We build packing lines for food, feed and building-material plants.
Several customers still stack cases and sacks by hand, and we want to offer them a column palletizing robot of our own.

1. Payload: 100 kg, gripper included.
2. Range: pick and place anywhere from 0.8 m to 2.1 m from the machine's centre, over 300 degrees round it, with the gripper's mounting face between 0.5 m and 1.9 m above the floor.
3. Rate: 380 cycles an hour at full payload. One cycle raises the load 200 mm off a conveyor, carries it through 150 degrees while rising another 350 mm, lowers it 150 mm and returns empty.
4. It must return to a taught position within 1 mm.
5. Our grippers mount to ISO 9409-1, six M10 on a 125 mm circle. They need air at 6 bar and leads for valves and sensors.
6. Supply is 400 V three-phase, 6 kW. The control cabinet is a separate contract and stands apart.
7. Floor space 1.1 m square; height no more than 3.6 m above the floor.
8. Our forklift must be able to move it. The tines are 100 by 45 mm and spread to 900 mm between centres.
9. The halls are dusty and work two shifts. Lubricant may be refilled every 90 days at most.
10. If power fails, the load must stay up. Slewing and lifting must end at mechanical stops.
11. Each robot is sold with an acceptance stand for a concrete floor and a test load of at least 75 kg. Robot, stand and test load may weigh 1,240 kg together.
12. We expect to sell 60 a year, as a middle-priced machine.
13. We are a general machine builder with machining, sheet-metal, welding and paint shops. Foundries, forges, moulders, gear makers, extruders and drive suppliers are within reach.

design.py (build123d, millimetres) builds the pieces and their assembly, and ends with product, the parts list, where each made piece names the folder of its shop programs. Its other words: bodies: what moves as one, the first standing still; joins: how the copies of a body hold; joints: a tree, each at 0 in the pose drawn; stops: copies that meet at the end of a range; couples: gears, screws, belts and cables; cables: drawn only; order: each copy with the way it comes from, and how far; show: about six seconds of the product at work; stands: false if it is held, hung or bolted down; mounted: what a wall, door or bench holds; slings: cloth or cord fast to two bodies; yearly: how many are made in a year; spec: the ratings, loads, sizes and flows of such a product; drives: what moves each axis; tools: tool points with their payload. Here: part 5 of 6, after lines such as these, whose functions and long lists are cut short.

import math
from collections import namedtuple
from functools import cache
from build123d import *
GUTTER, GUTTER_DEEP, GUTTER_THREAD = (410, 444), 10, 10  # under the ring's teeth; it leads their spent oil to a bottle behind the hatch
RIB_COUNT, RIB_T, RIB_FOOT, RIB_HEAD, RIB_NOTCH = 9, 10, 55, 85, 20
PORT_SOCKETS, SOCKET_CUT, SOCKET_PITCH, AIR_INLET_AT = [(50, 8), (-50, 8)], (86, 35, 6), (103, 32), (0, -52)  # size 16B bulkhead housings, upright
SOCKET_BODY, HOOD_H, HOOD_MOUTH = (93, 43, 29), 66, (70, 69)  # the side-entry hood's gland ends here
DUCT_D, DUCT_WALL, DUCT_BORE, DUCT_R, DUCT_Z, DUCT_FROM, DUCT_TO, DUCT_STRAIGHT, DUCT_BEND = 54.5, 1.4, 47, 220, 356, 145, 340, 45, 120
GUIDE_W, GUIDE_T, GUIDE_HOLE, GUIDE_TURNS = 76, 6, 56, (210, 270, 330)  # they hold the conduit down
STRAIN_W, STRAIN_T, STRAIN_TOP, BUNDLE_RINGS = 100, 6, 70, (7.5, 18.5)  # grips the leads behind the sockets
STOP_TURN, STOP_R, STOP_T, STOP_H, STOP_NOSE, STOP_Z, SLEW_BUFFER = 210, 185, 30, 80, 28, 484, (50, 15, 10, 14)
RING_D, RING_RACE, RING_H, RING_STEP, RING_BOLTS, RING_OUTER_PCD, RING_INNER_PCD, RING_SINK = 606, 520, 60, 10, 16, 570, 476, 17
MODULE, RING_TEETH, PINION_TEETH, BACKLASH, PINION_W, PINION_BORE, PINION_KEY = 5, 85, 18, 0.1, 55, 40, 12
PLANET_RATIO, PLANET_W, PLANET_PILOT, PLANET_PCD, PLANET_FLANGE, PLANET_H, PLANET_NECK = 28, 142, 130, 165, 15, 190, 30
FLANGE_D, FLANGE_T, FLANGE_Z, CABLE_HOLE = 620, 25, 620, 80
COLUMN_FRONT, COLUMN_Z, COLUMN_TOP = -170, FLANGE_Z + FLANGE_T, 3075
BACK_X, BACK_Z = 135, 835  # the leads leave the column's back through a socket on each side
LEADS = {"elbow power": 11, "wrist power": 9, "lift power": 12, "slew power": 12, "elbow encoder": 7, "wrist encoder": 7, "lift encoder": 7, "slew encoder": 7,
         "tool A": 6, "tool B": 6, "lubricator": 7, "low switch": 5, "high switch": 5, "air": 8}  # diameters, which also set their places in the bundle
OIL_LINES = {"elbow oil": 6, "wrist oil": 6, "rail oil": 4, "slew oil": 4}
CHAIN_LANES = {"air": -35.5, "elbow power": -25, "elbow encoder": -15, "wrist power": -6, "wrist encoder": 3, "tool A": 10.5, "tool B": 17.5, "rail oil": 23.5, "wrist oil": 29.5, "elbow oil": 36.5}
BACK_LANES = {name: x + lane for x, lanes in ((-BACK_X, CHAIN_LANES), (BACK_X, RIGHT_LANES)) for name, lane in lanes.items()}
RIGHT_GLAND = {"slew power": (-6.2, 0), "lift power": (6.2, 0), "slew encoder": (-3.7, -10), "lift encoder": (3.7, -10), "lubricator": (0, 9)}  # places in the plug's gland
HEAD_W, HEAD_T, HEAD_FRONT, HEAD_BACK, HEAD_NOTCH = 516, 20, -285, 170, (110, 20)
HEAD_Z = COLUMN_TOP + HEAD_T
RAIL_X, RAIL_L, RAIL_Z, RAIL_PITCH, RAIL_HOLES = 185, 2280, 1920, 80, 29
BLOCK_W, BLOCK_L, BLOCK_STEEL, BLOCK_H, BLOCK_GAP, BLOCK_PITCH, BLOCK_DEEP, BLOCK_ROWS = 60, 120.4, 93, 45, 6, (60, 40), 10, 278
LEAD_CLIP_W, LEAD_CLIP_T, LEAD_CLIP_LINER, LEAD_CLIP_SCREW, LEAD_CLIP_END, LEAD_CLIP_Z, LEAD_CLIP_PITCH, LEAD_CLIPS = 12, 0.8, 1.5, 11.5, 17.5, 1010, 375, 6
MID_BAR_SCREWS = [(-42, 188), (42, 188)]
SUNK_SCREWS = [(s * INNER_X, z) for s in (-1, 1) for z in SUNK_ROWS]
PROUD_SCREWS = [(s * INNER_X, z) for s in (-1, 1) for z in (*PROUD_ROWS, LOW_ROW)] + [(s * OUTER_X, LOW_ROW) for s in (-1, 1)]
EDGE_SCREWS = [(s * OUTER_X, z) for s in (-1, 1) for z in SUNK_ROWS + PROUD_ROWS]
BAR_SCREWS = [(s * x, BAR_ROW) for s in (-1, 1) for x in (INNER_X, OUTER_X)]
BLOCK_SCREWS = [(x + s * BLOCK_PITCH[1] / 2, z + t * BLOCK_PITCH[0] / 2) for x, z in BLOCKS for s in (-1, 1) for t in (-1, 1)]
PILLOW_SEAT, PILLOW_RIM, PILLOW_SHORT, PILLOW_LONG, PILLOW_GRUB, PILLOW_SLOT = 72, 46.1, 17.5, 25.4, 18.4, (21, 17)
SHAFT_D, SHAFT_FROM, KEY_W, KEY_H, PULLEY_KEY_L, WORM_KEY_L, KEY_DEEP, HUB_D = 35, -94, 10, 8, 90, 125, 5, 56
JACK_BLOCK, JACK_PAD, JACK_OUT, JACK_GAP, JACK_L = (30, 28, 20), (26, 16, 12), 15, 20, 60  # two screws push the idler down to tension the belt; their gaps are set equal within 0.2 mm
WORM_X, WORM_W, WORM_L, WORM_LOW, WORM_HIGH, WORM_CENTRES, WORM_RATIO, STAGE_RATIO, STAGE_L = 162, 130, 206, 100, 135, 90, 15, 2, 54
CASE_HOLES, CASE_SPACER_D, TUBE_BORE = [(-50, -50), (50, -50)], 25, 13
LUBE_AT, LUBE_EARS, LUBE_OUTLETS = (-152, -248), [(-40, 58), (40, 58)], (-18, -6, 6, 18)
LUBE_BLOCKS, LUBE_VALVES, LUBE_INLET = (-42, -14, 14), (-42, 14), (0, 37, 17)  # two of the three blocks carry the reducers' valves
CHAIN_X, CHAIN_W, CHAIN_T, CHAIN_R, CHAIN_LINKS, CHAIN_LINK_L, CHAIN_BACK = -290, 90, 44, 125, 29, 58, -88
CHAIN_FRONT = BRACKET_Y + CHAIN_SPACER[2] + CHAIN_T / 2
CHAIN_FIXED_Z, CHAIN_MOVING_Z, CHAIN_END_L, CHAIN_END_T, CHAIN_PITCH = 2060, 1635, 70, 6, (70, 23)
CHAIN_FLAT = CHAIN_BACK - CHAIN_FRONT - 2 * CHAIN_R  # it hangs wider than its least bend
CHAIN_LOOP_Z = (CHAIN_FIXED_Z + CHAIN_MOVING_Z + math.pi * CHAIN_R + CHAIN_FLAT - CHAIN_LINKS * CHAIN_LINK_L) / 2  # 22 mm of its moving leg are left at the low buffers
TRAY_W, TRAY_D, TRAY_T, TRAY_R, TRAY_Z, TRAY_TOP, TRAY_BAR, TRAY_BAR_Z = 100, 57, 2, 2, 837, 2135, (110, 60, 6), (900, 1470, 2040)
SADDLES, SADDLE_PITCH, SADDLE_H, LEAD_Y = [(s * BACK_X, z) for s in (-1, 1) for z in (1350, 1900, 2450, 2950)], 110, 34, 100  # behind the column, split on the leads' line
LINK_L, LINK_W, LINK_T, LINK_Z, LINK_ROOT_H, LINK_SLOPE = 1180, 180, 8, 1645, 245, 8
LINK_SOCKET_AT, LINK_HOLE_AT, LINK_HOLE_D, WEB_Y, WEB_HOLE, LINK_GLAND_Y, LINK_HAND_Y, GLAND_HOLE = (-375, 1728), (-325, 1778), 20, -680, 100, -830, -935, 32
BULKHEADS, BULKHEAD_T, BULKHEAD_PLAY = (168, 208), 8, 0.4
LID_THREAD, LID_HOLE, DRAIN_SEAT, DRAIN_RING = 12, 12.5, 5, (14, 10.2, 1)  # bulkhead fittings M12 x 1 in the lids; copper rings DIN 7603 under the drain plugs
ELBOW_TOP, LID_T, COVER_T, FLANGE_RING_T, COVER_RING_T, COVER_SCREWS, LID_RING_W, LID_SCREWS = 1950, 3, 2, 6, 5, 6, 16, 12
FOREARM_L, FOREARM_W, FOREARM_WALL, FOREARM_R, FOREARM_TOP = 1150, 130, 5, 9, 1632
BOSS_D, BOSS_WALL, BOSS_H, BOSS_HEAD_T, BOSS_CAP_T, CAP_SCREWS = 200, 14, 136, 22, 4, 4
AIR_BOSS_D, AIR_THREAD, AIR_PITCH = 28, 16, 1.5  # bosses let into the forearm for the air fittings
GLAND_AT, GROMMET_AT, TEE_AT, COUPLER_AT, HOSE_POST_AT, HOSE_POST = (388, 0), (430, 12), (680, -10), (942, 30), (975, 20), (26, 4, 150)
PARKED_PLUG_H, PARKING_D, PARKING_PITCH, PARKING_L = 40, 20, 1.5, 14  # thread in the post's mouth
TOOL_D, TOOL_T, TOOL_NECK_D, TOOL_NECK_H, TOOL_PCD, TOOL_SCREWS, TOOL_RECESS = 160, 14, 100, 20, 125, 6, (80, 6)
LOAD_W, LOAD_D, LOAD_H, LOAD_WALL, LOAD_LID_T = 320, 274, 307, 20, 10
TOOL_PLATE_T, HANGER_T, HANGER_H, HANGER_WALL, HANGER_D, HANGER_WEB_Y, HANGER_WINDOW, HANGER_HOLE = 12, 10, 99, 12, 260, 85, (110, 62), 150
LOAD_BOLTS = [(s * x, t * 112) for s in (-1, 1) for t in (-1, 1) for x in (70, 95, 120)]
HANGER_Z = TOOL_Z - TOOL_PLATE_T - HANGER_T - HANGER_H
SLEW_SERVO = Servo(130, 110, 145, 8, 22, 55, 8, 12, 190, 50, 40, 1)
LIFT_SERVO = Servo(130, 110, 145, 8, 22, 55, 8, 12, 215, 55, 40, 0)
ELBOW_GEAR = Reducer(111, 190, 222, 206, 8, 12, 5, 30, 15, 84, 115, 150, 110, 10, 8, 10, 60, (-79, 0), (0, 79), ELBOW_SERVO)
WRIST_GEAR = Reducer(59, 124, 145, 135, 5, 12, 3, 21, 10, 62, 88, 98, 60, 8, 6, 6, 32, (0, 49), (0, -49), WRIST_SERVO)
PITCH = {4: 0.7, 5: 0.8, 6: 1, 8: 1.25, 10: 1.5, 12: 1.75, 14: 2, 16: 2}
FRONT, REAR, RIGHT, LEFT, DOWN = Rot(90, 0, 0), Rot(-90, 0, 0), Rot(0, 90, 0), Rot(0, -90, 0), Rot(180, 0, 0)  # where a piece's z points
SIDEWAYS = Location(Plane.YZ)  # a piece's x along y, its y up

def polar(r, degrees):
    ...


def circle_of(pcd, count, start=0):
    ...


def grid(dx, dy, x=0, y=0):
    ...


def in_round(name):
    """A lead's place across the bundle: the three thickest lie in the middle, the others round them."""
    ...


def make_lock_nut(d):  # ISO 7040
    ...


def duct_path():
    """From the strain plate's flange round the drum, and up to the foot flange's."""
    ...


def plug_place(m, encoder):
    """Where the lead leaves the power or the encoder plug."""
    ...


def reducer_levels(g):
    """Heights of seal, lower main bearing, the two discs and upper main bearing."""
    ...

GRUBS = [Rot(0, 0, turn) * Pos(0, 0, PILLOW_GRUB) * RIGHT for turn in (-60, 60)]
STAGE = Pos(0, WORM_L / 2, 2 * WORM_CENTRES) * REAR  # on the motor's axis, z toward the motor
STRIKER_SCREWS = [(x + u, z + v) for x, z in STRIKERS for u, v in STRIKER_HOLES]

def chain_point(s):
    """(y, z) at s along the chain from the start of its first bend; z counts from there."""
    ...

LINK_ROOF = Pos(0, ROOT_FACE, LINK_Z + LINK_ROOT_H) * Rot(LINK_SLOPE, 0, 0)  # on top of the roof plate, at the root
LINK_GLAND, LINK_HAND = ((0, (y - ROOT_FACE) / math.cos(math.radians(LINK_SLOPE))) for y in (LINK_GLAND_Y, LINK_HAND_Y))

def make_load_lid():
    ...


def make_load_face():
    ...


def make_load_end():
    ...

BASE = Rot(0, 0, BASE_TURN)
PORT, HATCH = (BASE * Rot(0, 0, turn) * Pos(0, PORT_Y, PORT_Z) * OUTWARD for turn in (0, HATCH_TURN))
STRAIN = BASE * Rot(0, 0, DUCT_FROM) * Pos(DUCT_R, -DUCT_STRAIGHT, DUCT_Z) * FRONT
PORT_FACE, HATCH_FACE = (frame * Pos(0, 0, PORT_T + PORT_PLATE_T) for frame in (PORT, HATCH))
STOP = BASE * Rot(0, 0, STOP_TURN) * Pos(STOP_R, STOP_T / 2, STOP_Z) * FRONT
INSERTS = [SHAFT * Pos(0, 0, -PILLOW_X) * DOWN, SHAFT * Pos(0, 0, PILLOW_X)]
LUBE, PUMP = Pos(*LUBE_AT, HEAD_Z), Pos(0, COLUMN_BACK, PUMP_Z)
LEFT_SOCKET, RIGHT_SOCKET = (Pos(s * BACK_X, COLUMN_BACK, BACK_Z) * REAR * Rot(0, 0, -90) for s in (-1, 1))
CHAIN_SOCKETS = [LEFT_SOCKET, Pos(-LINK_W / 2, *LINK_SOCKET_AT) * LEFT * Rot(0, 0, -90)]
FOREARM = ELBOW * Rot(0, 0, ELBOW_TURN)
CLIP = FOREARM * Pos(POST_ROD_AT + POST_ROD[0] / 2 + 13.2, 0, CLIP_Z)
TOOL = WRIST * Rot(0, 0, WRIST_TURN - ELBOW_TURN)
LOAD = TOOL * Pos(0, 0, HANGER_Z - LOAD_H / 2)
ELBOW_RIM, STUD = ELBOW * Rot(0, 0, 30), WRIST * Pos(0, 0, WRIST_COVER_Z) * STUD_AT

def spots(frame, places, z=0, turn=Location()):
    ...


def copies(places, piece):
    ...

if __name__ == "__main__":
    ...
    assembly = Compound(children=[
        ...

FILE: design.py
        *copies(spots(TOOL, LOAD_BOLTS, HANGER_Z + HANGER_H, DOWN), make_lock_nut(8)),  # Weight nut
        *copies([LOAD * Pos(0, 0, z) for z in (-LOAD_H / 2, LOAD_H / 2 - LOAD_LID_T)], make_load_lid()),  # Test weight lid
        *copies([LOAD * Rot(0, 0, turn) * Pos(0, LOAD_WALL - LOAD_D / 2) * FRONT for turn in (0, 180)], make_load_face()),  # Test weight face
        *copies([LOAD * Rot(0, 0, turn) * Pos(LOAD_W / 2 - LOAD_WALL, 0) * SIDEWAYS for turn in (0, 180)], make_load_end()),  # Test weight end
    ])

# ======== Parts list: each piece, and the body of each of its copies
PIECES, COPIES, BODIES = {}, {}, {"base": []}
STEEL, CREAM, BLACK, ORANGE, YELLOW, DARK, BRIGHT = "mild steel S235", "#cfd0bc paint", "#17181c paint", "#e8920c paint", "#d2c80a paint", "#4a3c38 paint", "zinc steel"


def listed(name, bodies, entry):
    PIECES[name], COPIES[name] = entry, [f"{name}-{k + 1}" for k in range(len(bodies))]
    for copy, body in zip(COPIES[name], bodies):
        BODIES.setdefault(body, []).append(copy)


def made(body, finish, counts, material=STEEL):
    for name, count in counts.items():
        listed(name, body if isinstance(body, list) else [body] * count, {"folder": name.lower().replace(" ", "_"), "material": material, "finish": finish})


def standard(body, finish, parts):
    for name, (count, size) in parts.items():
        listed(name, body if isinstance(body, list) else [body] * count, {"bought": size, "finish": finish})


def unit(what, parts):
    """parts: name -> body or bodies, material, finish, grams, and its threads if it has any."""
    for name, (body, material, finish, grams, *threads) in parts.items():
        listed(name, body if isinstance(body, list) else [body], {"bought": what, "material": material, "finish": finish, "grams": grams, **({"threads": threads[0]} if threads else {})})


def threads(places, d, start, end, frame=Location(), male=False, pitch=None):
    return [{"male": male, "d": d, "pitch": pitch or PITCH[d], "from": tuple((frame * Pos(x, y, start)).position), "to": tuple((frame * Pos(x, y, end)).position)} for x, y in places]


def stud(d, length, pitch=None):
    return threads([(0, 0)], d, 0, -length, male=True, pitch=pitch)


def servo(joint, body, what, grams):
    stator, rotor, brake, encoder = grams
    unit(what, {f"{joint} stator": (body, "steel", "black paint", stator), f"{joint} rotor": (f"{joint.lower()} rotor", "steel", "steel", rotor),
                f"{joint} encoder": (body, "aluminium", "dark grey paint", encoder), f"{joint} brake": (body, "steel", "black paint", brake)})

def reducer(joint, fixed, moving, g, what, grams):
    case, bearings, seal, shaft, discs, output = grams
    unit(what, {f"{joint} reducer case": (fixed, "steel", "blackened steel", case), f"{joint} main bearings": (fixed, "bearing steel", "ground steel", bearings),
                f"{joint} lip seal": (fixed, "rubber NBR", "black rubber", seal), f"{joint} reducer input": (f"{joint.lower()} rotor", "steel", "steel", shaft),
                f"{joint} reducer discs": (moving, "bearing steel", "ground steel", discs),
                f"{joint} reducer output": (moving, "steel", "steel", output,
                                            threads(circle_of(g.out_pcd, g.out_screws), g.out_screw, 0, 2 * g.out_screw) + threads([(0, 0)], 10, DRAIN_SEAT, reducer_levels(g)[1], pitch=1))})


made("base", BLACK, {"Stand post": 4, "Stand foot rail": 5, "Stand strut": 5, "Stand top rail": 5, "Stand corner": 4, "Stand deck": 1, "Floor tab": 4, "Base plate": 1, "Fork pocket": 4,
                     "Base drum": 1, "Base rib": RIB_COUNT, "Seat ring": 1, "Drum ring": 1, "Drum floor": 1, "Strain plate": 1, "Conduit guide": len(GUIDE_TURNS),
                     "Port frame": 2, "Port plate": 1, "Hatch plate": 1})
made("base", BLACK, {"Slew stop": 1}, "structural steel S355")
made("base", BRIGHT, {"Shim": 4})
standard("base", BRIGHT, {"Anchor washer": (4, "ISO7089 M12"), "Anchor nut": (4, "ISO4032 M12"), "Port screw": (8, "ISO7380 M5x12"), "Socket screw": (8, "ISO4762 M4x8"),
                          "Air inlet nut": (1, "ISO4035 M16x1.5"), "Earth screw": (1, "ISO4762 M6x8")})
unit("uninsulated cable lug, 4 mm2, for M6", {"Earth tag": ("base", "copper", "tin", 2)})
standard("base", "blackened steel", {"Base bolt": (4, "ISO4017 M16x100"), "Base washer": (4, "ISO7089 M16"), "Base nut": (4, "ISO4032 M16"), "Ring screw": (RING_BOLTS, "ISO4762 M16x60")})
unit("wedge anchor M12 x 112", {"Floor anchor": (["base"] * 4, "steel", BRIGHT, 38, threads([(0, 0)], 12, 42, 0, male=True))})
unit("polyurethane rubber buffer 50 x 15, 92 Shore A, stud M10", {"Slew buffer": (["base"] * 2, "polyurethane rubber", "#c8821e rubber", 55, stud(*SLEW_BUFFER[2:]))})
unit("slit rubber cable entry 80 x 6, grips fourteen leads", {"Port cable entry": ("base", "rubber", "black rubber", 65)})
unit("corrugated conduit NW 48, PA12, oil-proof, 1,315 long, least fixed bend radius 100", {"Slew conduit": ("base", "PA12", "black plastic", 315)})
PIECES["Slew conduit"]["flexible"] = True
unit("swivel flange with locking clip, for conduit NW 48", {"Conduit flange": (["base", "column"], "PA6", "black plastic", 85)})
standard(["base"] * 4 + ["column"] * 4, BRIGHT, {"Conduit screw": (8, "ISO4762 M5x16")})
unit("push-in fitting M10 x 1 for 8 mm tube", {"Gutter fitting": ("base", "brass", "nickel", 19, stud(GUTTER_THREAD, 8, 1))})
unit("flat bottle 0.6 l", {"Oil bottle": ("base", "HDPE", "white plastic", 75)})
unit("heavy-duty socket 16B, 32 poles 16 A 500 V + PE, keyed", {"Power socket": ("base", "aluminium", "grey paint", 260)})
unit("heavy-duty socket 16B, 72 poles 10 A, keyed", {"Signal socket": ("base", "aluminium", "grey paint", 260)})
unit("bulkhead push-in fitting M16 x 1.5 for 8 mm tube", {"Air inlet": ("base", "brass", "nickel", 55, stud(16, 12, 1.5))})
unit("four-point ball slewing ring 606 x 416 x 70, internal gear module 5, 85 teeth, sealed", {
    "Slewing ring inner": ("base", "bearing steel", "blackened steel", 27000), "Slewing ring balls": ("column", "bearing steel", "ground steel", 2150),
    "Slewing ring outer": ("column", "bearing steel", "blackened steel", 32500, threads(circle_of(RING_OUTER_PCD, RING_BOLTS), 16, RING_H, RING_H - 36))})

made("column", CREAM, {"Stop lug": 1, "Lug plate": 1}, "structural steel S355")
made("column", CREAM, {"Foot flange": 1, "Column tube": 1, "Jack block": 2, "Rail pad": 2, "Lifting eye": 2, "Head block": 4, "Buffer block": 4, "Bellows shelf": 1, "Tray bar": len(TRAY_BAR_Z), "Head plate": 1,
                       "Riser": 2, "Motor plate": 1, "Motor foot": 1, "Motor gusset": 2, "Chain tray": 1})
made("column", ORANGE, {"Guard band": 1, "Guard cheek": 2, "Tray cap": 1, "Tray cap top": 1})
made("column", BRIGHT, {"Idler bracket": 2, "Jack pad": 2, "Case spacer": 2, "Torque sleeve": 1})
made("column", "blackened steel", {"Idler axle": 1, "Idler spacer": 2}, "steel C45")
made(["column", "carriage", "carriage"], CREAM, {"Bellows frame": 3})
standard("column", CREAM, {"Flange screw": (RING_BOLTS, "ISO4762 M16x50")})
standard("column", "blackened steel", {
    "Slew gearbox screw": (4, "ISO4762 M10x35"), "Slew motor screw": (4, "ISO4762 M8x25"), "Rail screw": (2 * RAIL_HOLES, "ISO4762 M8x25"), "Switch screw": (4, "ISO4762 M4x35"),
    "Head screw": (4, "ISO4762 M12x30"), "Case screw": (2, "ISO4762 M12x80"), "Lug screw": (4, "ISO4762 M12x45"), "Lift motor screw": (4, "ISO4762 M8x40"), "Guard screw": (2, "ISO4762 M6x16"),
    "Lubricator screw": (2, "ISO4762 M6x16"), "Pump screw": (2, "ISO4762 M6x12"), "Axle screw": (2, "ISO4762 M10x25"), "Idler screw": (4, "ISO4762 M8x20"),
    "Chain fixed screw": (4, "ISO7380 M6x16"), "Cap screw": (2, "ISO7380 M4x6"), "Saddle screw": (2 * len(SADDLES), "ISO4762 M6x40")})
standard("column", BRIGHT, {"Pillow washer": (4, "ISO7089 M14"), "Pillow bolt": (4, "ISO4017 M14x90"), "Torque bolt": (1, "ISO4017 M12x65"), "Idler washer": (4, "ISO7089 M8"),
                            "Jack screw": (2, f"ISO4017 M8x{JACK_L}"), "Jack nut": (2, "ISO4035 M8"), "Cap nut": (2, "CLINCH M4"),
                            "Lead clip screw": (LEAD_CLIPS, "ISO7380 M5x8"), "Column socket screw": (4, "ISO4762 M4x12")})
standard(["column"] * 3 + ["carriage"] * 6, BRIGHT, {"Frame screw": (9, "ISO10642 M4x12")})
standard(["carriage"] * 4 + ["forearm"] * 8, BRIGHT, {"Cover screw": (12, "ISO7380 M4x8")})
standard(["column"] * 4 + ["carriage"] * 4, BRIGHT, {"Chain socket screw": (8, "ISO4762 M4x12"), "Chain nut": (8, "ISO7040 M6")})
unit("polyurethane rubber buffer 40 x 25, 92 Shore A, 45 J, stud M8", {"Lift buffer": (["column"] * 4, "polyurethane rubber", "#c8821e rubber", 50, stud(8, 20))})
unit("torque-arm rubber ring 50 x 18 x 15.5, 90 Shore A", {"Torque buffer": (["column"] * 2, "polyurethane rubber", "black rubber", 31)})
unit("heavy-duty modular connector 16B, 49 poles 16 A 500 V + PE + air, keyed: bulkhead socket and latching side-entry plug", {
    "Chain socket": (["column", "carriage"], "aluminium", "grey paint", 260), "Chain plug": (["column", "carriage"], "aluminium", "grey paint", 380)})
unit("inductive limit switch 24 V, PNP, normally closed, side sensing, 5 mm", {"Limit switch": (["column"] * 2, "PBT", "#e8c020 plastic", 40)})
unit("profile rail and carriage 30, long, 2280 long, 47.3 kN", {
    "Rail": (["column"] * 2, "bearing steel", "ground steel", 10200),
    "Rail block": (["carriage"] * 4, "bearing steel", "ground steel", 1160, threads(grid(*BLOCK_PITCH), 8, BLOCK_H, BLOCK_H - BLOCK_DEEP))})
unit("pleated way cover, coated fabric with stiffeners, 474 wide, 29 pleats of 36, 70 to 1,855 long", {"Upper bellows": ("column", "fabric", "#15151a fabric", 1300)})
unit("pleated way cover, coated fabric with stiffeners, 474 wide, 30 pleats of 36, 72 to 1,920 long", {"Lower bellows": ("column", "fabric", "#15151a fabric", 1200)})
unit("cable chain 35 x 80, bend radius 125, 29 links of 58, end brackets with strain-relief combs", {"Cable chain": ("column", "PA6", "black plastic", 840), "Chain end": (["column", "carriage"], "PA6", "black plastic", 55)})
unit("slit rubber cable entry 80 x 25, grips fourteen leads", {"Flange grommet": ("column", "rubber", "black rubber", 170)})
unit("rubber blanking plug 50 x 25", {"Flange plug": (["column"] * 2, "rubber", "black rubber", 70)})
unit("rubber blanking plug 26 x 4", {"Shelf plug": (["column"] * 2, "rubber", "black rubber", 6)})
unit("heavy-duty modular connector 16B, 49 poles 16 A 500 V + PE, keyed otherwise than the chain's: bulkhead socket and latching side-entry plug", {
    "Column socket": ("column", "aluminium", "grey paint", 260), "Column plug": ("column", "aluminium", "grey paint", 380)})
unit("rubber grommet 15 x 5 x 8", {"Switch grommet": (["column"] * 2, "rubber", "black rubber", 3)})
unit("cable clamp DIN 3016 for 5 mm, rubber-lined steel band 12 wide, for one M5 screw", {"Lead clip": (["column"] * LEAD_CLIPS, "steel", BRIGHT, 4.8)})
unit("two-part cable saddle 126 x 34: lower half", {"Cable saddle": (["column"] * len(SADDLES), "PA6", "black plastic", 40)})
unit("two-part cable saddle 126 x 34: cap", {"Saddle cap": (["column"] * len(SADDLES), "PA6", "black plastic", 23)})
unit("automatic oil lubricator 24 V 30 W, 1.5 MPa, with 3 l tank and low-level switch", {
    "Oil tank": ("column", "PC", "clear", 390), "Oil pump": ("column", "aluminium", "aluminium", 1500), "Oil pump motor": ("column", "steel", "grey paint", 650), "Oil level switch": ("column", "PP", "white plastic", 20)})
unit("oil distributor with metering valves, two normally shut 2/2 solenoid valves 24 V 8 W and a pressure switch", {
    "Oil distributor": ("column", "aluminium", "#b3a088 paint", 620), "Oil valve": (["column"] * len(LUBE_VALVES), "brass", "#b3a088 paint", 150),
    "Oil pressure switch": ("column", "aluminium", "#1568a8 paint", 700), "Pressure switch cap": ("column", "aluminium", "grey paint", 90)})

unit("split anti-backlash pinion, module 5, 18 teeth, case-hardened to 60 HRC and ground to grade 6, sprung to 70 N m, bore 40 with keyway", {
    "Slew pinion": ("slew pinion", "case-hardening steel 16MnCr5", "ground steel", 1750), "Sprung pinion half": ("slew pinion", "case-hardening steel 16MnCr5", "ground steel", 350)})
made(["slew pinion", "lift shaft", "carriage", "column"], BRIGHT, {"End washer": 4})
standard(["slew pinion", "lift shaft", "carriage"], "blackened steel", {"End screw": (3, "ISO4017 M12x30")})
unit("planetary gearbox size 142, 28:1, 900 N m, under 3 arcmin", {
    "Slew gearbox case": ("column", "steel", "blackened steel", 9500, threads(circle_of(SLEW_SERVO.pcd, 4), 8, PLANET_H, PLANET_H - 20)),
    "Slew gearbox output": ("slew pinion", "steel", "steel", 7000, threads([(0, 0)], 12, 1 - PLANET_NECK - PINION_W, 29 - PLANET_NECK - PINION_W)),
    "Slew gearbox input": ("slew rotor", "steel", "steel", 480)})
servo("Slew", "column", "AC servo motor frame 130, 3 kW 400 V 3000 rpm 9.55 N m, 24 V brake 16 N m, absolute encoder, PTC thermal protector", (9200, 4300, 2200, 700))

made("lift shaft", "blackened steel", {"Lift shaft": 1}, "steel C45")
unit("timing pulley HTD 14M, 30 teeth, 55 mm belt, long hub, bore 35, keyway", {"Drive pulley": ("lift shaft", "steel", "blackened steel", 6280)})
unit(f"parallel key DIN 6885 A 10 x 8 x {PULLEY_KEY_L}", {"Shaft key": ("lift shaft", "steel", "steel", 55)})
unit(f"parallel key DIN 6885 A 10 x 8 x {WORM_KEY_L}", {"Worm key": ("lift shaft", "steel", "steel", 77)})
standard("lift shaft", "blackened steel", {"Set screw": (4, "ISO4026 M8x6")})
unit("cast bearing unit to UCP207 sizes, insert with two M8 grub screws", {
    "Pillow block housing": (["column"] * 2, "cast iron", "#3d4238 paint", 1120), "Pillow block outer ring": (["column"] * 2, "bearing steel", "steel", 264),
    "Pillow block inner ring": (["lift shaft"] * 2, "bearing steel", "steel", 216, [thread for grub in GRUBS for thread in threads([(0, 0)], 8, PILLOW_RIM / 2, SHAFT_D / 2, grub)])})
unit("timing belt HTD 14M, 55 wide, steel cord, open, 5,110 long, 16 kN", {"Lift timing belt": ("column", "rubber", "black rubber", 3000)})
PIECES["Lift timing belt"]["flexible"] = True
unit("helical-worm gearbox size 090, 30:1, 410 N m running, 820 N m for a moment, steel hollow shaft 35", {
    "Worm case": ("column", "aluminium", "aluminium", 7000, threads([(x, -z) for x, z in CASE_HOLES], 12, WORM_L / 2, WORM_L / 2 - 15, REAR)),
    "Worm end cap": ("column", "rubber", "black rubber", 25), "Worm dust cap": ("column", "PP", "#b01828 plastic", 32),
    "Worm wheel": ("lift shaft", "bronze", "bronze", 4200), "Worm shaft": ("worm", "steel", "steel", 3200),
    "Helical stage case": ("column", "aluminium", "#26262c paint", 2600, threads(circle_of(LIFT_SERVO.pcd, 4, 45), 8, STAGE_L, STAGE_L - 20, STAGE)),
    "Helical stage pinion": ("lift rotor", "steel", "steel", 560)})
servo("Lift", "column", "AC servo motor frame 130, 3 kW 400 V 2000 rpm 14.3 N m, 24 V brake 20 N m, absolute encoder, PTC thermal protector", (10200, 4900, 2500, 700))
unit("idler pulley HTD 14M, 30 teeth, 55 mm belt, two flanges, with seats for two 6205 bearings", {"Idler": ("idler", "steel", "blackened steel", 5250)})
standard("idler", "steel", {"Idler bearing outer": (2, "BEARING 6205")})
standard("column", "steel", {"Idler bearing inner": (2, "BEARING 6205")})

made("carriage", CREAM, {"Carriage plate": 1, "Striker": 4, "Belt block": 1, "Middle bar": 1, "Side bar": 2, "Root plate": 1, "Chain bracket": 1, "Link left side": 1, "Link right side": 1,
                         "Link floor": 1, "Link roof": 1, "Link web": 1, "Pin stay": 2, "Elbow shell": 1, "Elbow seat": 1, "Elbow flange": 1, "Elbow cover ring": 1, "Elbow cover": 1, "Lid ring": 1, "Elbow lid": 1})
made("carriage", ORANGE, {"Edge plate": 2})
made("carriage", BRIGHT, {"Chain spacer": 4})
made("carriage", "blackened steel", {"Belt end clamp": 1})
made("carriage", "blackened steel", {"Elbow adapter": 1, "Elbow stop pin": 1}, "steel C45")
made(["carriage", "forearm", "forearm"], CREAM, {"Hand cover": 3})
standard("carriage", "blackened steel", {
    "Block screw": (len(BLOCK_SCREWS), "ISO4762 M8x20"), "Striker screw": (len(STRIKER_SCREWS), "ISO4762 M8x25"), "Lower clamp screw": (4, "ISO4762 M8x30"), "Sunk root screw": (len(SUNK_SCREWS), "ISO4762 M10x25"), "Root dowel": (2, "ISO2338 12x32"),
    "Chain moving screw": (4, "ISO4762 M6x110"), "Bracket screw": (2, "ISO4762 M8x16"), "Elbow case screw": (ELBOW_GEAR.screws, "ISO4762 M8x50"), "Elbow motor screw": (4, "ISO4762 M8x25")})
standard("carriage", BRIGHT, {"Upper clamp screw": (4, "ISO4762 M8x80"), "Bar screw": (len(BAR_SCREWS), "ISO4762 M10x35"), "Root screw": (len(PROUD_SCREWS), "ISO4762 M10x35"),
                              "Edge screw": (len(EDGE_SCREWS), "ISO4762 M10x40"), "Lid screw": (LID_SCREWS, "ISO4762 M5x8"), "Elbow cover screw": (COVER_SCREWS, "ISO7380 M5x10"),
                              "Middle bar screw": (len(MID_BAR_SCREWS), "ISO4762 M8x35"), "Manifold screw": (2, "ISO4762 M4x20")})
standard("carriage", "black rubber", {"Elbow O-ring": (1, "ORING 186x2.5")})
unit("conduit gland M32 x 1.5", {"Conduit gland": (["carriage", "forearm"], "PA6", "black plastic", 26, stud(GLAND_HOLE, 10, 1.5))})
unit("polyurethane rubber tube 120 x 49, 100 long, 92 Shore A", {"Elbow buffer": ("carriage", "polyurethane rubber", "black rubber", 1130)})
unit("oil manifold with four metering units, for 4 mm tube", {"Oil manifold": ("carriage", "brass", "#d98a2b paint", 150)})
unit("screw plug DIN908 M10x1, steel, hexagon socket 5", {"Drain plug": (["forearm", "tool"], "mild steel S235", BRIGHT, 7.3, stud(10, 8, 1))})
unit("flat sealing ring DIN 7603 10 x 14 x 1, copper, for M10", {"Drain plug ring": (["forearm", "tool"], "copper", "copper", 0.64)})
unit("cable tie 4.8 wide", {"Cable tie": (["carriage"] * 4 + ["forearm"] * 2, "PA6", "black plastic", 0.6)})
unit("cable tie 4.8 x 200, black", {"Coil tie": ("forearm", "PA6", "black plastic", 1.1)})
unit("cable tie 4.8 x 200, white", {"Post tie": ("forearm", "PA6", "white plastic", 0.8)})
unit("sintered breather M8", {"Breather": (["carriage", "forearm"], "brass", "brass", 7, stud(8, 8))})
unit("push-in fitting M8 for 6 mm tube", {"Oil fitting": (["carriage", "forearm"], "brass", "nickel", 9, stud(8, 8))})
unit("push-in fitting M6 for 4 mm tube", {"Drip fitting": ("column", "brass", "nickel", 8, stud(6, 5))})
unit("bulkhead fitting M12 x 1, bored through for 6 mm tube", {"Lid fitting": (["carriage", "forearm", "forearm"], "brass", "nickel", 22, stud(LID_THREAD, 11, 1))})
standard(["carriage", "forearm", "forearm"], BRIGHT, {"Oil fitting nut": (3, "ISO4035 M12x1")})
reducer("Elbow", "carriage", "forearm", ELBOW_GEAR, "cycloidal reducer size 80, 111:1, 784 N m, main bearings for 2,150 N m running and 4,300 N m in an emergency stop, under 1 arcmin", (5200, 1100, 20, 300, 3300, 4600))
servo("Elbow", "carriage", "AC servo motor frame 130, 2 kW 400 V 3000 rpm 6.4 N m, 24 V brake 13 N m, absolute encoder, PTC thermal protector", (5400, 2400, 1600, 550))

made("forearm", CREAM, {"Boss tube": 1, "Boss head": 1, "Boss cap": 1, "Forearm tube": 1, "Forearm bulkhead": len(BULKHEADS), "Air boss": 2, "Wrist shell": 1, "Wrist seat": 1, "Wrist collar": 1, "Wrist cover ring": 1, "Wrist cover": 1, "Wrist lid": 1})
made("forearm", BLACK, {"Hose post": 1, "Gland plate": 1, "Conduit stay": 1})
made("forearm", "blackened steel", {"Wrist adapter": 1}, "steel C45")
standard("forearm", "blackened steel", {"Elbow output screw": (ELBOW_GEAR.out_screws, "ISO4762 M10x40"), "Wrist case screw": (WRIST_GEAR.screws, "ISO4762 M5x40"), "Wrist motor screw": (4, "ISO4762 M6x20"),
                                        "Elbow dowel": (1, "ISO2338 10x24"), "Gland plate screw": (4, "ISO7380 M5x12")})
standard("forearm", BRIGHT, {"Boss cap screw": (CAP_SCREWS, "ISO10642 M4x12"), "Wrist cover screw": (COVER_SCREWS, "ISO10642 M5x10"),
                             "Cover stud": (1, "ISO4017 M6x16"), "Cover stud nut": (1, "ISO4032 M6")})
standard("forearm", "black rubber", {"Wrist O-ring": (1, "ORING 120x2.5")})
unit("slit rubber cable entry 32 x 5, grips two leads", {"Forearm grommet": ("forearm", "rubber", "black rubber", 10)})
unit("slit rubber grommet 32 x 28 x 10", {"Shell grommet": ("forearm", "rubber", "black rubber", 4)})
unit("slit rubber grommet 32 x 28 x 22", {"Elbow grommet": ("carriage", "rubber", "black rubber", 7)})
unit("rubber grommet 20 x 16 x 8", {"Link grommet": ("carriage", "rubber", "black rubber", 2)})
unit("worm-drive hose clip 25 to 40", {"Conduit clip": ("forearm", "stainless steel", "steel", 22)})
unit("keyed round coupling, 17 poles, thread M20 x 1.5", {"Tool plug": ("forearm", "brass", "black plastic", 70, stud(PARKING_D, PARKING_L - 2, PARKING_PITCH))})
unit("air tee fitting with one port plugged, stud M16 x 1.5", {"Air tee": ("forearm", "brass", "nickel", 130, stud(AIR_THREAD, AIR_THREAD, AIR_PITCH))})
unit("self-closing air coupler with parking stud M16 x 1.5", {"Air coupler": ("forearm", "brass", "brass", 260, stud(AIR_THREAD, AIR_THREAD, AIR_PITCH))})
reducer("Wrist", "forearm", "tool", WRIST_GEAR, "cycloidal reducer size 20, 59:1, 167 N m, main bearings for 880 N m, under 1 arcmin", (1600, 400, 9, 200, 950, 1450))
servo("Wrist", "forearm", "AC servo motor frame 80, 0.75 kW 400 V 3000 rpm 2.4 N m, 24 V brake 3.2 N m, absolute encoder, PTC thermal protector", (1700, 850, 700, 220))

made("tool", "steel", {"Tool flange": 1}, "steel C45")
made("tool", DARK, {"Tool plate": 1, "Hanger top": 1, "Hanger side": 2, "Hanger web": 2})
made("tool", YELLOW, {"Test weight lid": 2, "Test weight face": 2, "Test weight end": 2})
standard("tool", "blackened steel", {"Wrist output screw": (WRIST_GEAR.out_screws, "ISO4762 M8x30"), "Tool dowel": (1, "ISO2338 10x24"), "Wrist dowel": (1, "ISO2338 6x16"), "Tool screw": (TOOL_SCREWS, "ISO4762 M10x25")})
standard("tool", BRIGHT, {"Weight bolt": (len(LOAD_BOLTS), "ISO4017 M8x45"), "Weight nut": (len(LOAD_BOLTS), "ISO7040 M8")})


def each(*names):
    """Copies by name: a piece's name stands for all of its copies."""
    return [copy for name in names for copy in COPIES.get(name, [name])]


def joined(how, first, *others):
    return [[a, b, how] for a in each(first) for b in each(*others)]


def paired(how, first, second):
    return [[a, b, how] for a, b in zip(each(first), each(second))]


# All welds are MAG fillets; the sheet covers and the guard are TIG welded and dressed.
JOINS = [
    *[[f"Stand {rail} rail-{k + 1}", f"Stand post-{(k + end) % 4 + 1}", "weld"] for rail in ("foot", "top") for k in range(4) for end in (0, 1)],
    *[[f"Stand {rail} rail-5", f"Stand {rail} rail-{k}", "weld"] for rail in ("foot", "top") for k in (2, 4)],
    *paired("weld", "Stand strut", "Stand foot rail"), *paired("weld", "Stand strut", "Stand top rail"), *paired("weld", "Floor tab", "Stand post"), *joined("weld", "Stand deck", "Stand top rail"),
    *paired("weld", "Stand corner", "Stand top rail"), *joined("weld", "Stand deck", "Stand corner"),
    *joined("weld", "Base plate", "Base drum", "Base rib", "Fork pocket", "Drum floor"), *joined("weld", "Drum floor", "Strain plate", "Conduit guide"),
    *joined("weld", "Base drum", "Base rib", "Seat ring", "Drum ring", "Port frame", "Slew stop"),
    *joined("weld", "Seat ring", "Slew stop", "Base rib"),
    *joined("weld", "Lug plate", "Stop lug"), *paired("weld", "Idler bracket", "Jack pad"), *joined("weld", "Gland plate", "Conduit stay"),
    *joined("weld", "Column tube", "Foot flange", "Rail pad", "Lifting eye", "Head block", "Buffer block", "Jack block", "Bellows shelf", "Tray bar"), *joined("weld", "Chain tray", "Tray bar"),
    *joined("weld", "Motor plate", "Motor foot", "Motor gusset"), *joined("weld", "Motor foot", "Motor gusset"), *joined("weld", "Guard band", "Guard cheek"), *joined("weld", "Tray cap", "Tray cap top"),
    *joined("weld", "Link floor", "Pin stay-1"),
    *[join for wall in ("Link left side", "Link right side") for join in joined("weld", wall, "Link floor", "Link roof", "Link web", "Pin stay")],
    *[join for end in ("Root plate", "Elbow shell") for join in joined("weld", end, "Link left side", "Link right side", "Link floor", "Link roof")],
    *joined("weld", "Elbow shell", "Elbow seat", "Elbow flange"), *joined("weld", "Elbow cover", "Elbow cover ring", "Lid ring"),
    *joined("weld", "Boss tube", "Boss head"), *joined("weld", "Forearm tube", "Boss tube", "Wrist shell", "Hose post", "Air boss", "Forearm bulkhead"),
    *joined("weld", "Wrist shell", "Wrist seat", "Wrist collar"), *joined("weld", "Wrist cover", "Wrist cover ring", "Wrist lid"),
    *[join for wall in ("Test weight face", "Test weight end") for join in joined("weld", wall, "Test weight lid")],
    *[join for wall in ("Hanger side", "Hanger web") for join in joined("weld", wall, "Hanger top", "Test weight lid-2")],
    *joined("press", "Idler", "Idler bearing outer"), *joined("press", "Chain tray", "Cap nut"), *joined("press", "Elbow stop pin", "Elbow buffer"),
    *joined("press", "Strain plate", "Port cable entry"), *joined("press", "Foot flange", "Flange grommet"),
    *paired("press", "Slew rotor", "Slew gearbox input"), *paired("press", "Elbow rotor", "Elbow reducer input"), *paired("press", "Wrist rotor", "Wrist reducer input"),
    *joined("press", "Carriage plate", "Root dowel"), *joined("press", "Tool flange", "Tool dowel", "Wrist dowel"), *joined("press", "Boss head", "Elbow dowel"),
    *joined("clamp", "Conduit clip", "Conduit stay"), *joined("clamp", "Conduit flange-1", "Slew conduit"), *joined("rests", "Oil bottle", "Base plate"), *joined("tie", "Post tie", "Hose post"),
    *joined("glue", "Upper bellows", "Bellows frame-1", "Bellows frame-2"), *joined("glue", "Lower bellows", "Bellows frame-3", "Bellows shelf"),
    *joined("snap", "Cable chain", "Chain end"),
]

# ======== Order of assembly. Every screw without a lock nut, but the earth screw, is set with medium thread locker
UP, UNDER, FORE, AFT, EAST, WEST = (0, 0, 1), (0, 0, -1), (0, -1, 0), (0, 1, 0), (1, 0, 0), (-1, 0, 0)


def way(frame, direction):
    return tuple((frame * Pos(*direction)).position - frame.position)


def put(direction, travel, *names):
    """One step for each name; a tuple of names goes in together."""
    return [{"put": each(*name) if isinstance(name, tuple) else each(name), "from": direction, "travel": travel} for name in names]


def group(name, first, *steps):
    return [{"group": name, "steps": [{"put": each(*first) if isinstance(first, tuple) else each(first)}, *[step for part in steps for step in part]]}]


def motor_parts(joint):
    return tuple(f"{joint} {part}" for part in ("stator", "rotor", "brake", "encoder"))


def reducer_parts(joint):
    return tuple(f"{joint} {part}" for part in ("reducer case", "main bearings", "lip seal", "reducer input", "reducer discs", "reducer output"))


def pillow_block(k):
    return tuple(f"Pillow block {part}-{k}" for part in ("housing", "outer ring", "inner ring"))


def some(name, *numbers):
    return tuple(f"{name}-{k}" for k in numbers)


OUTSIDE, ALONG_FOREARM = way(BASE, AFT), way(FOREARM, EAST)
ORDER = [
    {"put": ["Stand foot rail-5"]}, *put(UP, 300, some("Stand foot rail", 1, 3), some("Stand foot rail", 2, 4), "Stand post", "Stand strut", some("Stand top rail", 1, 3), some("Stand top rail", 2, 4),
                                         "Stand top rail-5", "Stand corner", "Stand deck", "Floor tab"),
    *put(UP, 120, "Floor anchor", "Anchor washer", "Anchor nut", "Shim"),
    *group("seat", "Seat ring", put(UNDER, 60, "Slew stop")),
    *group("base", "Base plate", put(UP, 320, "Drum floor", "Strain plate", "Conduit guide", "Base drum", "Base rib", "@seat", "Drum ring", "Fork pocket"), put(OUTSIDE, 60, "Port frame-1"), put(way(HATCH, UP), 60, "Port frame-2")),
    *put(UP, 100, "@base"), *put(UNDER, 110, "Base bolt"), *put(UP, 60, "Base washer", "Base nut"),
    *put(way(STOP, UP), 30, "Slew buffer-1"), *put(way(STOP, UNDER), 30, "Slew buffer-2"),
    *[{"put": each(*names), "path": [way(STRAIN, (0, 0, out)), way(STRAIN, (-DUCT_R, 0, 0)), (0, 0, 300)]}
      for out, names in ((15, ["Port cable entry"]), (15, ["Earth tag"]), (15, ["Earth screw"]), (-15, ["Conduit flange-1"]), (-45, some("Conduit screw", 1, 2, 3, 4)))],
    {"put": each("Gutter fitting"), "path": [(0, 0, -30), way(HATCH, (0, 0, -80)), (0, 0, 200)]}, {"put": each("Slew conduit"), "in_place": "threaded"},
    {"put": each("Oil bottle"), "path": [(0, 0, 62), way(HATCH, (0, 0, 100))]},
    *group("port", "Port plate", put(OUTSIDE, 50, "Power socket", "Signal socket", "Socket screw", "Air inlet"), put(way(BASE, FORE), 20, "Air inlet nut")),
    *put(OUTSIDE, 50, "@port", some("Port screw", 1, 2, 3, 4)), *put(way(HATCH, UP), 50, "Hatch plate", some("Port screw", 5, 6, 7, 8)),
    *put(UP, 100, ("Slewing ring inner", "Slewing ring balls", "Slewing ring outer"), "Ring screw"),

    *group("lug", "Lug plate", put(UNDER, 40, "Stop lug")), *group("tray", "Chain tray", put(EAST, 10, "Cap nut")),
    *group("column", "Column tube", put(UNDER, 150, "Foot flange"), put(FORE, 80, "Rail pad", "Buffer block", "Jack block", "Bellows shelf"), put(UP, 60, "Head block"),
           put(EAST, 60, "Lifting eye-1"), put(WEST, 60, "Lifting eye-2", "Tray bar"), put(FORE, 80, "@tray"), put(UNDER, 150, "@lug", "Lug screw", "Flange grommet", "Conduit flange-2", some("Conduit screw", 5, 6, 7, 8))),
    *put(UP, 200, "@column", some("Flange screw", *range(1, 12), 13, 15, 16)), {"put": each(*some("Flange screw", 12, 14)), "path": [(0, 0, 55), (0, -200, 0)]},
    *put(UNDER, 30, "Shelf plug"), *put(UP, 40, "Flange plug", "Drip fitting"),
    *put(FORE, 200, "Rail", "Rail screw", "Switch grommet", "Limit switch", "Switch screw", "Lead clip", "Lead clip screw"),
    *put(UP, 1500, some("Rail block", 1, 3), some("Rail block", 2, 4)),
    *put(UP, 30, some("Lift buffer", 1, 2)), *put(UNDER, 30, some("Lift buffer", 3, 4)),
    *group("slew drive", ("Slew gearbox case", "Slew gearbox output", "Slew gearbox input"), put(UNDER, 70, ("Slew pinion", "Sprung pinion half"), "End washer-1", "End screw-1")),
    *put(UP, 150, "@slew drive", "Slew gearbox screw", motor_parts("Slew"), "Slew motor screw"),
    *group("left bracket", "Idler bracket-1", put(FORE, 20, "Jack pad-1")), *group("right bracket", "Idler bracket-2", put(FORE, 20, "Jack pad-2")),
    *group("idler", "Idler", put(WEST, 30, ("Idler bearing outer-1", "Idler bearing inner-1")), put(EAST, 30, ("Idler bearing outer-2", "Idler bearing inner-2")), put(EAST, 90, "Idler axle"),
           put(WEST, 40, "Idler spacer-1", "@left bracket", "Axle screw-1"), put(EAST, 40, "Idler spacer-2", "@right bracket", "Axle screw-2")),
    *put(FORE, 200, "@idler", "Idler washer", "Idler screw"), *put(UP, 60, "Jack nut", "Jack screw"), *put(UP, 60, "Head plate", "Head screw", "Riser"),
    *group("lift shaft", "Lift shaft", put(UP, 20, "Shaft key"), put(WEST, 150, "Drive pulley", pillow_block(1)), put(EAST, 210, pillow_block(2)), put(UP, 30, "Worm key"),
           [{"put": [screw], "path": [way(at * grub, (0, 0, 7)), way(at, (0, 0, 250))]} for screw, (at, grub) in zip(each("Set screw"), [(at, grub) for at in INSERTS for grub in GRUBS])]),
    *put(UP, 120, "@lift shaft", "Pillow washer", "Pillow bolt"),
    *put(EAST, 200, ("Worm case", "Worm end cap", "Worm wheel", "Worm shaft", "Helical stage case", "Helical stage pinion"), "End washer-2", "End screw-2", "Worm dust cap"),
    *group("motor mount", "Motor plate", put(AFT, 60, "Motor foot", "Motor gusset")),
    *put(UP, 30, "Torque buffer-1"), *put(AFT, 200, "Case spacer", "@motor mount", "Case screw"), *put(UP, 80, "Torque sleeve", "Torque buffer-2", "End washer-4", "Torque bolt"),
    # The brake is the motor's: to change the motor, the carriage is first let down on to its buffers
    *put(AFT, 100, motor_parts("Lift"), "Lift motor screw"),
    *put(UP, 60, ("Oil distributor", "Oil valve", "Oil pressure switch", "Pressure switch cap"), "Lubricator screw"),
    *put(AFT, 160, ("Oil tank", "Oil pump", "Oil pump motor", "Oil level switch"), "Pump screw"),
    # The belt is led round the two wheels while its end clamp is off
    {"put": ["Lift timing belt-1"], "in_place": "threaded"},
    {"put": each("Belt end clamp"), "path": [(0, 10, 0), (-90, 0, 0), (0, -150, 0)]}, *put(FORE, 100, "Belt block", "Lower clamp screw"),
    *group("carriage", "Carriage plate", put(AFT, 50, "Striker"), put(FORE, 100, "Striker screw", "Root dowel")),
    *put(FORE, 100, "@carriage", "Block screw", "Middle bar", "Middle bar screw", some("Upper clamp screw", 3, 4), "Side bar", "Bar screw"),

    *group("link", "Link floor", put(WEST, 40, "Link left side"), put(EAST, 40, "Link right side"), put(UP, 260, "Link web", "Pin stay-1", "Pin stay-2", "Link roof"), put(AFT, 40, "Root plate"),
           put(FORE, 100, "Elbow shell"), put(UNDER, 40, "Elbow seat"), put(UP, 40, "Elbow flange"), put(way(LINK_ROOF, UP), 30, "Conduit gland-1"), put(UP, 280, "Elbow stop pin"),
           put(UNDER, 110, "Elbow buffer", "End washer-3", "End screw-3"), put(WEST, 40, "Link grommet", "Chain socket-2", some("Chain socket screw", 5, 6, 7, 8), "Oil manifold", "Manifold screw"),
           [{"put": ["Elbow grommet-1"], "path": [(0, 30, 0), (0, 40, 5), (0, 40, 0), (0, 0, 100)]}]),
    *put(FORE, 60, "@link", "Sunk root screw", "Root screw", "Edge plate", "Edge screw"), *put(FORE, 100, some("Upper clamp screw", 1, 2)),
    *put(UP, 220, reducer_parts("Elbow"), "Elbow O-ring", "Elbow adapter", "Elbow case screw", "Oil fitting-1", "Breather-1", motor_parts("Elbow"), "Elbow motor screw"),
    *group("gland plate", "Gland plate", put(UP, 30, "Conduit stay", "Conduit gland-2", "Forearm grommet")), *group("tool flange", "Tool flange", put(UP, 20, "Wrist dowel"), put(UNDER, 30, "Tool dowel")),
    *group("forearm", "Forearm tube", put(way(FOREARM, WEST), 150, "Forearm bulkhead-2", "Forearm bulkhead-1", "Boss tube"), put(ALONG_FOREARM, 100, "Wrist shell"),
           put(UP, 40, "Boss head", "Elbow dowel", "Wrist collar", "Hose post", "Air boss"), put(UNDER, 40, "Wrist seat"),
           [{"put": ["Shell grommet-1"], "path": [way(FOREARM, (30, 0, 0)), (0, 0, 150)]}],
           put(UP, 240, reducer_parts("Wrist"), "Wrist O-ring", "Wrist adapter", "Wrist case screw", "Oil fitting-2", "Breather-2", motor_parts("Wrist"), "Wrist motor screw"),
           put(UP, 30, "@gland plate", "Gland plate screw", "Air tee", "Air coupler"), put(UNDER, 50, "Drain plug ring-2", "Drain plug-2", "@tool flange", "Wrist output screw")),
    *put(UNDER, 30, "Drain plug ring-1", "Drain plug-1"), *put(UNDER, 180, "@forearm", "Elbow output screw", "Boss cap", "Boss cap screw"),

    *put(FORE, 500, ("Cable chain", "Chain end")), *put(FORE, 30, "Chain fixed screw"), *put(AFT, 30, some("Chain nut", 1, 2, 3, 4)),
    *put(FORE, 60, "Chain bracket"), *put(WEST, 30, "Bracket screw"), *put(WEST, 120, "Chain spacer"), *put(FORE, 120, "Chain moving screw"), *put(AFT, 30, some("Chain nut", 5, 6, 7, 8)),
    *put(AFT, 60, "Chain socket-1", some("Chain socket screw", 1, 2, 3, 4), "Chain plug-1", "Column socket", "Column socket screw", "Column plug"), *put(WEST, 30, "Chain plug-2"),
    # The plugged leads are laid into the open saddles, and the caps go on over them
    *put(AFT, 60, "Cable saddle", "Saddle cap", "Saddle screw"),
    *put(way(LINK_ROOF, UP), 15, "Hand cover-1", some("Cover screw", 1, 2, 3, 4)), *put(way(FOREARM, AFT), 20, some("Hand cover", 2, 3), some("Cover screw", *range(5, 13))),
    *group("cap", "Tray cap", put(UP, 20, "Tray cap top")), *put(UP, 100, "@cap"), *put(WEST, 20, "Cap screw"),
    *group("elbow cover", "Elbow cover", put(UNDER, 20, "Elbow cover ring"), put(UP, 20, "Lid ring")),
    *group("elbow lid", "Elbow lid", put(UP, 20, "Lid fitting-1"), put(UNDER, 20, "Oil fitting nut-1")), *put(UP, 200, "@elbow cover", "Elbow cover screw", "@elbow lid", "Lid screw"),
    *group("wrist cover", "Wrist cover", put(UNDER, 20, "Wrist cover ring"), put(UP, 20, "Wrist lid", some("Lid fitting", 2, 3)), put(UNDER, 90, some("Oil fitting nut", 2, 3)),
           [{"put": each("Cover stud"), "path": [way(STUD, (0, 0, -30)), (0, 0, -60)]}], put(way(STUD, UP), 20, "Cover stud nut")),
    *put(UP, 100, "@wrist cover", "Wrist cover screw"),
    *put(FORE, 120, "Bellows frame"), *put(UNDER, 30, some("Frame screw", 1, 2, 3, 7, 8, 9)), *put(UP, 30, some("Frame screw", 4, 5, 6)), *put(FORE, 120, "Upper bellows", "Lower bellows"),
    *group("guard", "Guard band", put(WEST, 20, "Guard cheek-1"), put(EAST, 20, "Guard cheek-2")), *put(UP, 240, "@guard", "Guard screw"),

    *put(UP, 60, "Conduit clip", "Tool plug"), {"put": each("Cable tie", "Coil tie", "Post tie"), "in_place": "tied"}, *put(UNDER, 40, "Tool plate", "Tool screw"),
    *group("test weight", "Test weight lid-1", put(UP, 320, "Test weight face", "Test weight end", "Test weight lid-2", "Hanger side", "Hanger web", "Hanger top")),
    *put(UNDER, 60, "@test weight"), *put(UP, 60, "Weight bolt"),
    *[{"put": [nut for nut, (_, y) in zip(each("Weight nut"), LOAD_BOLTS) if s * y > 0], "path": [(0, 0, -35), way(TOOL, (0, s * 60, 0))]} for s in (-1, 1)],
]


# ======== Cables and tubes
def route(d, *corners):
    """The way of a lead, d thick, round these corners (body, place); each bend has a radius of 3.5 d where there is room."""
    bodies, places = [body for body, _ in corners], [Vector(place) for _, place in corners]
    legs = [b - a for a, b in zip(places, places[1:])]
    points = [(bodies[0], places[0], legs[0])]
    for k, (before, after) in enumerate(zip(legs, legs[1:]), 1):
        a, b, half = before.normalized(), after.normalized(), math.radians(before.get_angle(after)) / 2
        cut = min(max(3.5 * d * math.tan(half), 2 * d), before.length * (0.9 if k == 1 else 0.48), after.length * (0.9 if k == len(legs) - 1 else 0.48))
        points += [(bodies[k], places[k] - a * cut, a), (bodies[k], places[k] + (b - a).normalized() * cut * math.tan(half / 2), a + b), (bodies[k], places[k] + b * cut, b)]
    return points + [(bodies[-1], places[-1], legs[-1])]


def on(body, *places, frame=Location()):
    return [(body, (frame * Pos(*place)).position) for place in places]


def cable(d, finish, points):
    return {"d": d, "finish": finish, "through": [[body, [round(v, 1) for v in place], *[[round(v, 3) for v in heading.normalized()] for heading in rest]] for body, place, *rest in points]}


def plug(body, motor, m, encoder, out):
    """Two corners in line with a servo's plug: one so far out from it, then the plug itself."""
    x, y, z = plug_place(m, encoder)
    return on(body, (x, y, z + m.lead * out) if m.lead else (x + out, y, z), (x, y, z), frame=motor)

def beside(line, u, v, across=Vector(EAST), ending=None):
    """A lead that keeps its place u, v in a bundle along this line of (body, place); the bundle twists evenly, if its u must end along ending."""
    frames = []
    for (_, before), (_, after) in zip(line[:1] + line, line[1:] + line[-1:]):
        along = (after - before).normalized()
        across = (across - along * across.dot(along)).normalized()
        frames.append((across, along.cross(across)))
    twist = math.atan2(frames[-1][1].dot(ending), frames[-1][0].dot(ending)) if ending else 0
    offsets = [Vector(u, v).rotate(Axis.Z, math.degrees(twist) * min(max((k - 2) / (len(line) - 5), 0), 1) if twist else 0) for k in range(len(line))]
    return [(body, place + a * offset.X + b * offset.Y) for (body, place), (a, b), offset in zip(line, frames, offsets)]


# The bundle's middle line: from the strain plate back toward the sockets, and from there on through the conduit and the foot flange
GATHER = on("base", (0, 0, STRAIN_T + 3), (0, 0, 24), frame=STRAIN) + on("base", (-98, 204, 363), (-45, 222, 395), frame=BASE)
BUNDLE = on("base", (0, 0, STRAIN_T + 3), (0, 0, -10), frame=STRAIN) + on("base", *[duct_path() @ (k / 24) for k in range(1, 24)], frame=BASE) + on("column", (0, 0, FLANGE_Z - 6), (0, 0, COLUMN_Z + 5))


def at_port(name):
    """A lead's place on the port: the first four in a row in the power socket, the others in pairs in the signal socket."""
    k, (power, signal) = list(LEADS).index(name), PORT_SOCKETS
    return AIR_INLET_AT if name == "air" else (power[0], power[1] + 16 * (k - 1.5)) if k < 4 else (signal[0] + 6 * (-1) ** k, signal[1] + 12 * (k // 2 - 4))


def in_bundle(name):
    """From the connector port through the strain plate and the conduit, and up through the foot flange."""
    (u, v), across = in_round(name), Vector(way(STRAIN, WEST))
    start = [(*point, Vector(way(PORT, UNDER))) for point in on("base", (*at_port(name), -16), frame=PORT_FACE)]
    return start + on("base", (*at_port(name), -50), frame=PORT_FACE) + beside(GATHER, u, -v, across)[:0:-1] + beside(BUNDLE, u, v, across, Vector(EAST))


def lead(name, finish, onward):
    return cable(LEADS[name], finish, in_bundle(name)[:-1] + onward)


def through_slew(name):
    body, place = in_bundle(name)[-1]
    return [(body, place), (body, place + (0, 0, 55 + 14 * (list(LEADS).index(name) // 4)))]


def up_the_back(name, finish, top, *onward):
    """Two lengths: from the base to the column's right socket, and from its plug up through the saddles, to which the leads are tied, to this height and on."""
    d, x, (u, v) = LEADS[name], BACK_LANES[name], RIGHT_GLAND[name]
    socket = on("column", *[(14 * (list(RIGHT_GLAND).index(name) - 2), 0, -depth) for depth in (105, 16)], frame=RIGHT_SOCKET)
    gland = on("column", *[(HOOD_MOUTH[0] + out, u, HOOD_MOUTH[1] + v) for out in (-20, 70)], frame=RIGHT_SOCKET)
    return [lead(name, finish, route(d, *through_slew(name), *socket)), cable(d, finish, route(d, *gland, *on("column", (x, LEAD_Y, BACK_Z + 280), (x, LEAD_Y, top)), *onward))]


def down_the_back(name, z):
    """From the distributor round the head plate's rear edge, and down through the saddles to this height."""
    x, k = BACK_LANES[name], list(OIL_LINES).index(name)
    left, back = -228 - 8 * k, HEAD_BACK + 25 + 8 * k
    return on("column", (left, -120, HEAD_Z + 20), (left, back, HEAD_Z + 20), (left + 20, back, 3040), (x, back, 3040), (x, LEAD_Y, 3030), (x, LEAD_Y, z))


def through_chain(name, d, feed, onward):
    """Up the column's back or down it, over the tray's top, down the cable chain, round its loop and up its moving end."""
    x = CHAIN_X + CHAIN_LANES[name]
    over = [(x, LEAD_Y, cross_height(name)), *[(x, LEAD_Y, CHAIN_TOP_Z)] * (name in LEADS)]
    loop = [("column" if n < 6 else "carriage", Vector(x, here.X, here.Y + CHAIN_LOOP_Z), Vector(0, *tuple(chain_point(s + 0.5) - chain_point(s - 0.5))[:2]))
            for n in range(12) for s in [n * (math.pi * CHAIN_R + CHAIN_FLAT) / 11] for here in [chain_point(s)]]
    return route(d, *feed, *on("column", *over, (x, CHAIN_BACK, CHAIN_TOP_Z), (x, CHAIN_BACK, CHAIN_FIXED_Z))) + loop + route(d, *on("carriage", (x, CHAIN_FRONT, CHAIN_LOOP_Z + 100)), *onward)


def cross_height(name):
    """Where a lead crosses from the column's back to the tray."""
    k = list(CHAIN_LANES).index(name)
    return 1980 + 14 * k if name in LEADS else CHAIN_TOP_Z + 9 * (8 - k)


def at_socket(name, side, *depths):
    """In line with a lead's contacts, so far behind the face that the chain's socket is screwed to."""
    return on(("column", "carriage")[side], *[(11 * (list(CHAIN_LANES).index(name) - 3), 0, -depth) for depth in depths], frame=CHAIN_SOCKETS[side])


def at_plug(name, side, *outs):
    """In line with the gland of the chain's plug, so far out from it."""
    k = [other for other in LEADS if other in CHAIN_LANES].index(name)
    y, z = polar(10.5 * bool(k), 60 * k)
    return on(("column", "carriage")[side], *[(HOOD_MOUTH[0] + out, y, HOOD_MOUTH[1] + z) for out in outs], frame=CHAIN_SOCKETS[side])


def arm_leads(name, finish, onward):
    """Three lengths: from the base to the column's socket, the chain's own from plug to plug, and from the link's socket on."""
    d, x, end = LEADS[name], BACK_LANES[name], at_plug(name, 1, 44, -20)
    turn = on("carriage", (CHAIN_X + CHAIN_LANES[name], CHAIN_FRONT, 1745), (end[0][1].X - 80, end[0][1].Y, end[0][1].Z))  # over the comb, and behind the bracket
    feed = at_plug(name, 0, -20, 70) + on("column", (x, LEAD_Y, BACK_Z + 330), (x, LEAD_Y, cross_height(name)))
    return [lead(name, finish, route(d, *through_slew(name), *at_socket(name, 0, 105, 16))),
            cable(d, finish, through_chain(name, d, feed, turn + end)), cable(d, finish, onward)]


def along_link(name):
    """From the link's socket, side by side through its web."""
    k = list(CHAIN_LANES).index(name)
    (_, start), x = at_socket(name, 1, 16)[0], 12 * (k - 3)
    return on("carriage", tuple(start), (x, start.Y, start.Z), (x, WEB_Y, start.Z))


def forearm_lead(name, k, z, *onward):
    """The k-th of the five leads in the elbow's conduit, from the link's gland to the forearm's."""
    d, ((_, first), *middle, (_, last)) = LEADS[name], beside(CONDUIT, *polar(6.5, 72 * k))
    under = on("carriage", (first.X, first.Y + 10, LINK_Z + 70), tuple(first))
    return route(d, *along_link(name), *under) + middle + route(d, *on("forearm", tuple(last), (last.X, last.Y, z)), *onward)


def along_forearm(*places):
    return on("forearm", *places, frame=FOREARM)


def coil(centre, radii, lean, tip, start, turns, drift):
    """Spare length, wound up and tied to the hose post."""
    steps = range(round(abs(turns) * 10) + 1)
    rounds = [Pos(centre) * Rot(0, -lean, 0) * Rot(tip, 0, 0) * Pos(radii[0] * math.cos(turn), drift * k / 10, radii[1] * math.sin(turn)) for k in steps for turn in [math.radians(start + math.copysign(36 * k, turns))]]
    return along_forearm(*[tuple(place.position) for place in rounds])


CHAIN_TOP_Z = 2172
# The slit conduit is 1,410 long between its glands: enough to wrap round the elbow's cover, under the oil tubes, at the far end of the range
CONDUIT = [*on("carriage", (*LINK_GLAND, -12), (*LINK_GLAND, 20), (0, LINK_GLAND[1], 70), frame=LINK_ROOF),
           *on("carriage", (-10, -830, 1935), (-32, -780, 1995), (-38, -705, 2032), (0, -645, 2045), (65, -632, 2046), (130, -655, 2036), (205, -705, 2027), (285, -765, 2002), (359, -835, 1950)),
           *on("forearm", (440, -930, 1905), (465, -1030, 1880), (432, -1140, 1862), (392, -1215, 1844), (370, -1258, 1810)), ("forearm", CLIP.position),
           *along_forearm((GLAND_AT[0] - 7, 0, 1720), (GLAND_AT[0] - 1, 0, 1685), (*GLAND_AT, FOREARM_TOP + 27), (*GLAND_AT, FOREARM_TOP - 10))]
POWER, SIGNAL, TOOL_LEAD, OIL, HOSE = "black rubber", "dark grey rubber", "#e0a814 rubber", "white plastic", "black plastic"
PLUG_TOP = FOREARM_TOP + HOSE_POST[2] + PARKED_PLUG_H


def from_distributor(name, *flourish):
    """From the line's outlet on the distributor, perhaps in a slack loop."""
    return [("column", LUBE.position + (-68, LUBE_OUTLETS[list(OIL_LINES).index(name)], 15), Vector(WEST)), *on("column", *flourish)]


def tied(body, k, tie):
    """The k-th of three tubes through a tie."""
    return [(body, (tie * Pos(*polar(3.6, 120 * k), z)).position, Vector(way(tie, UP))) for z in (-6, 14)]
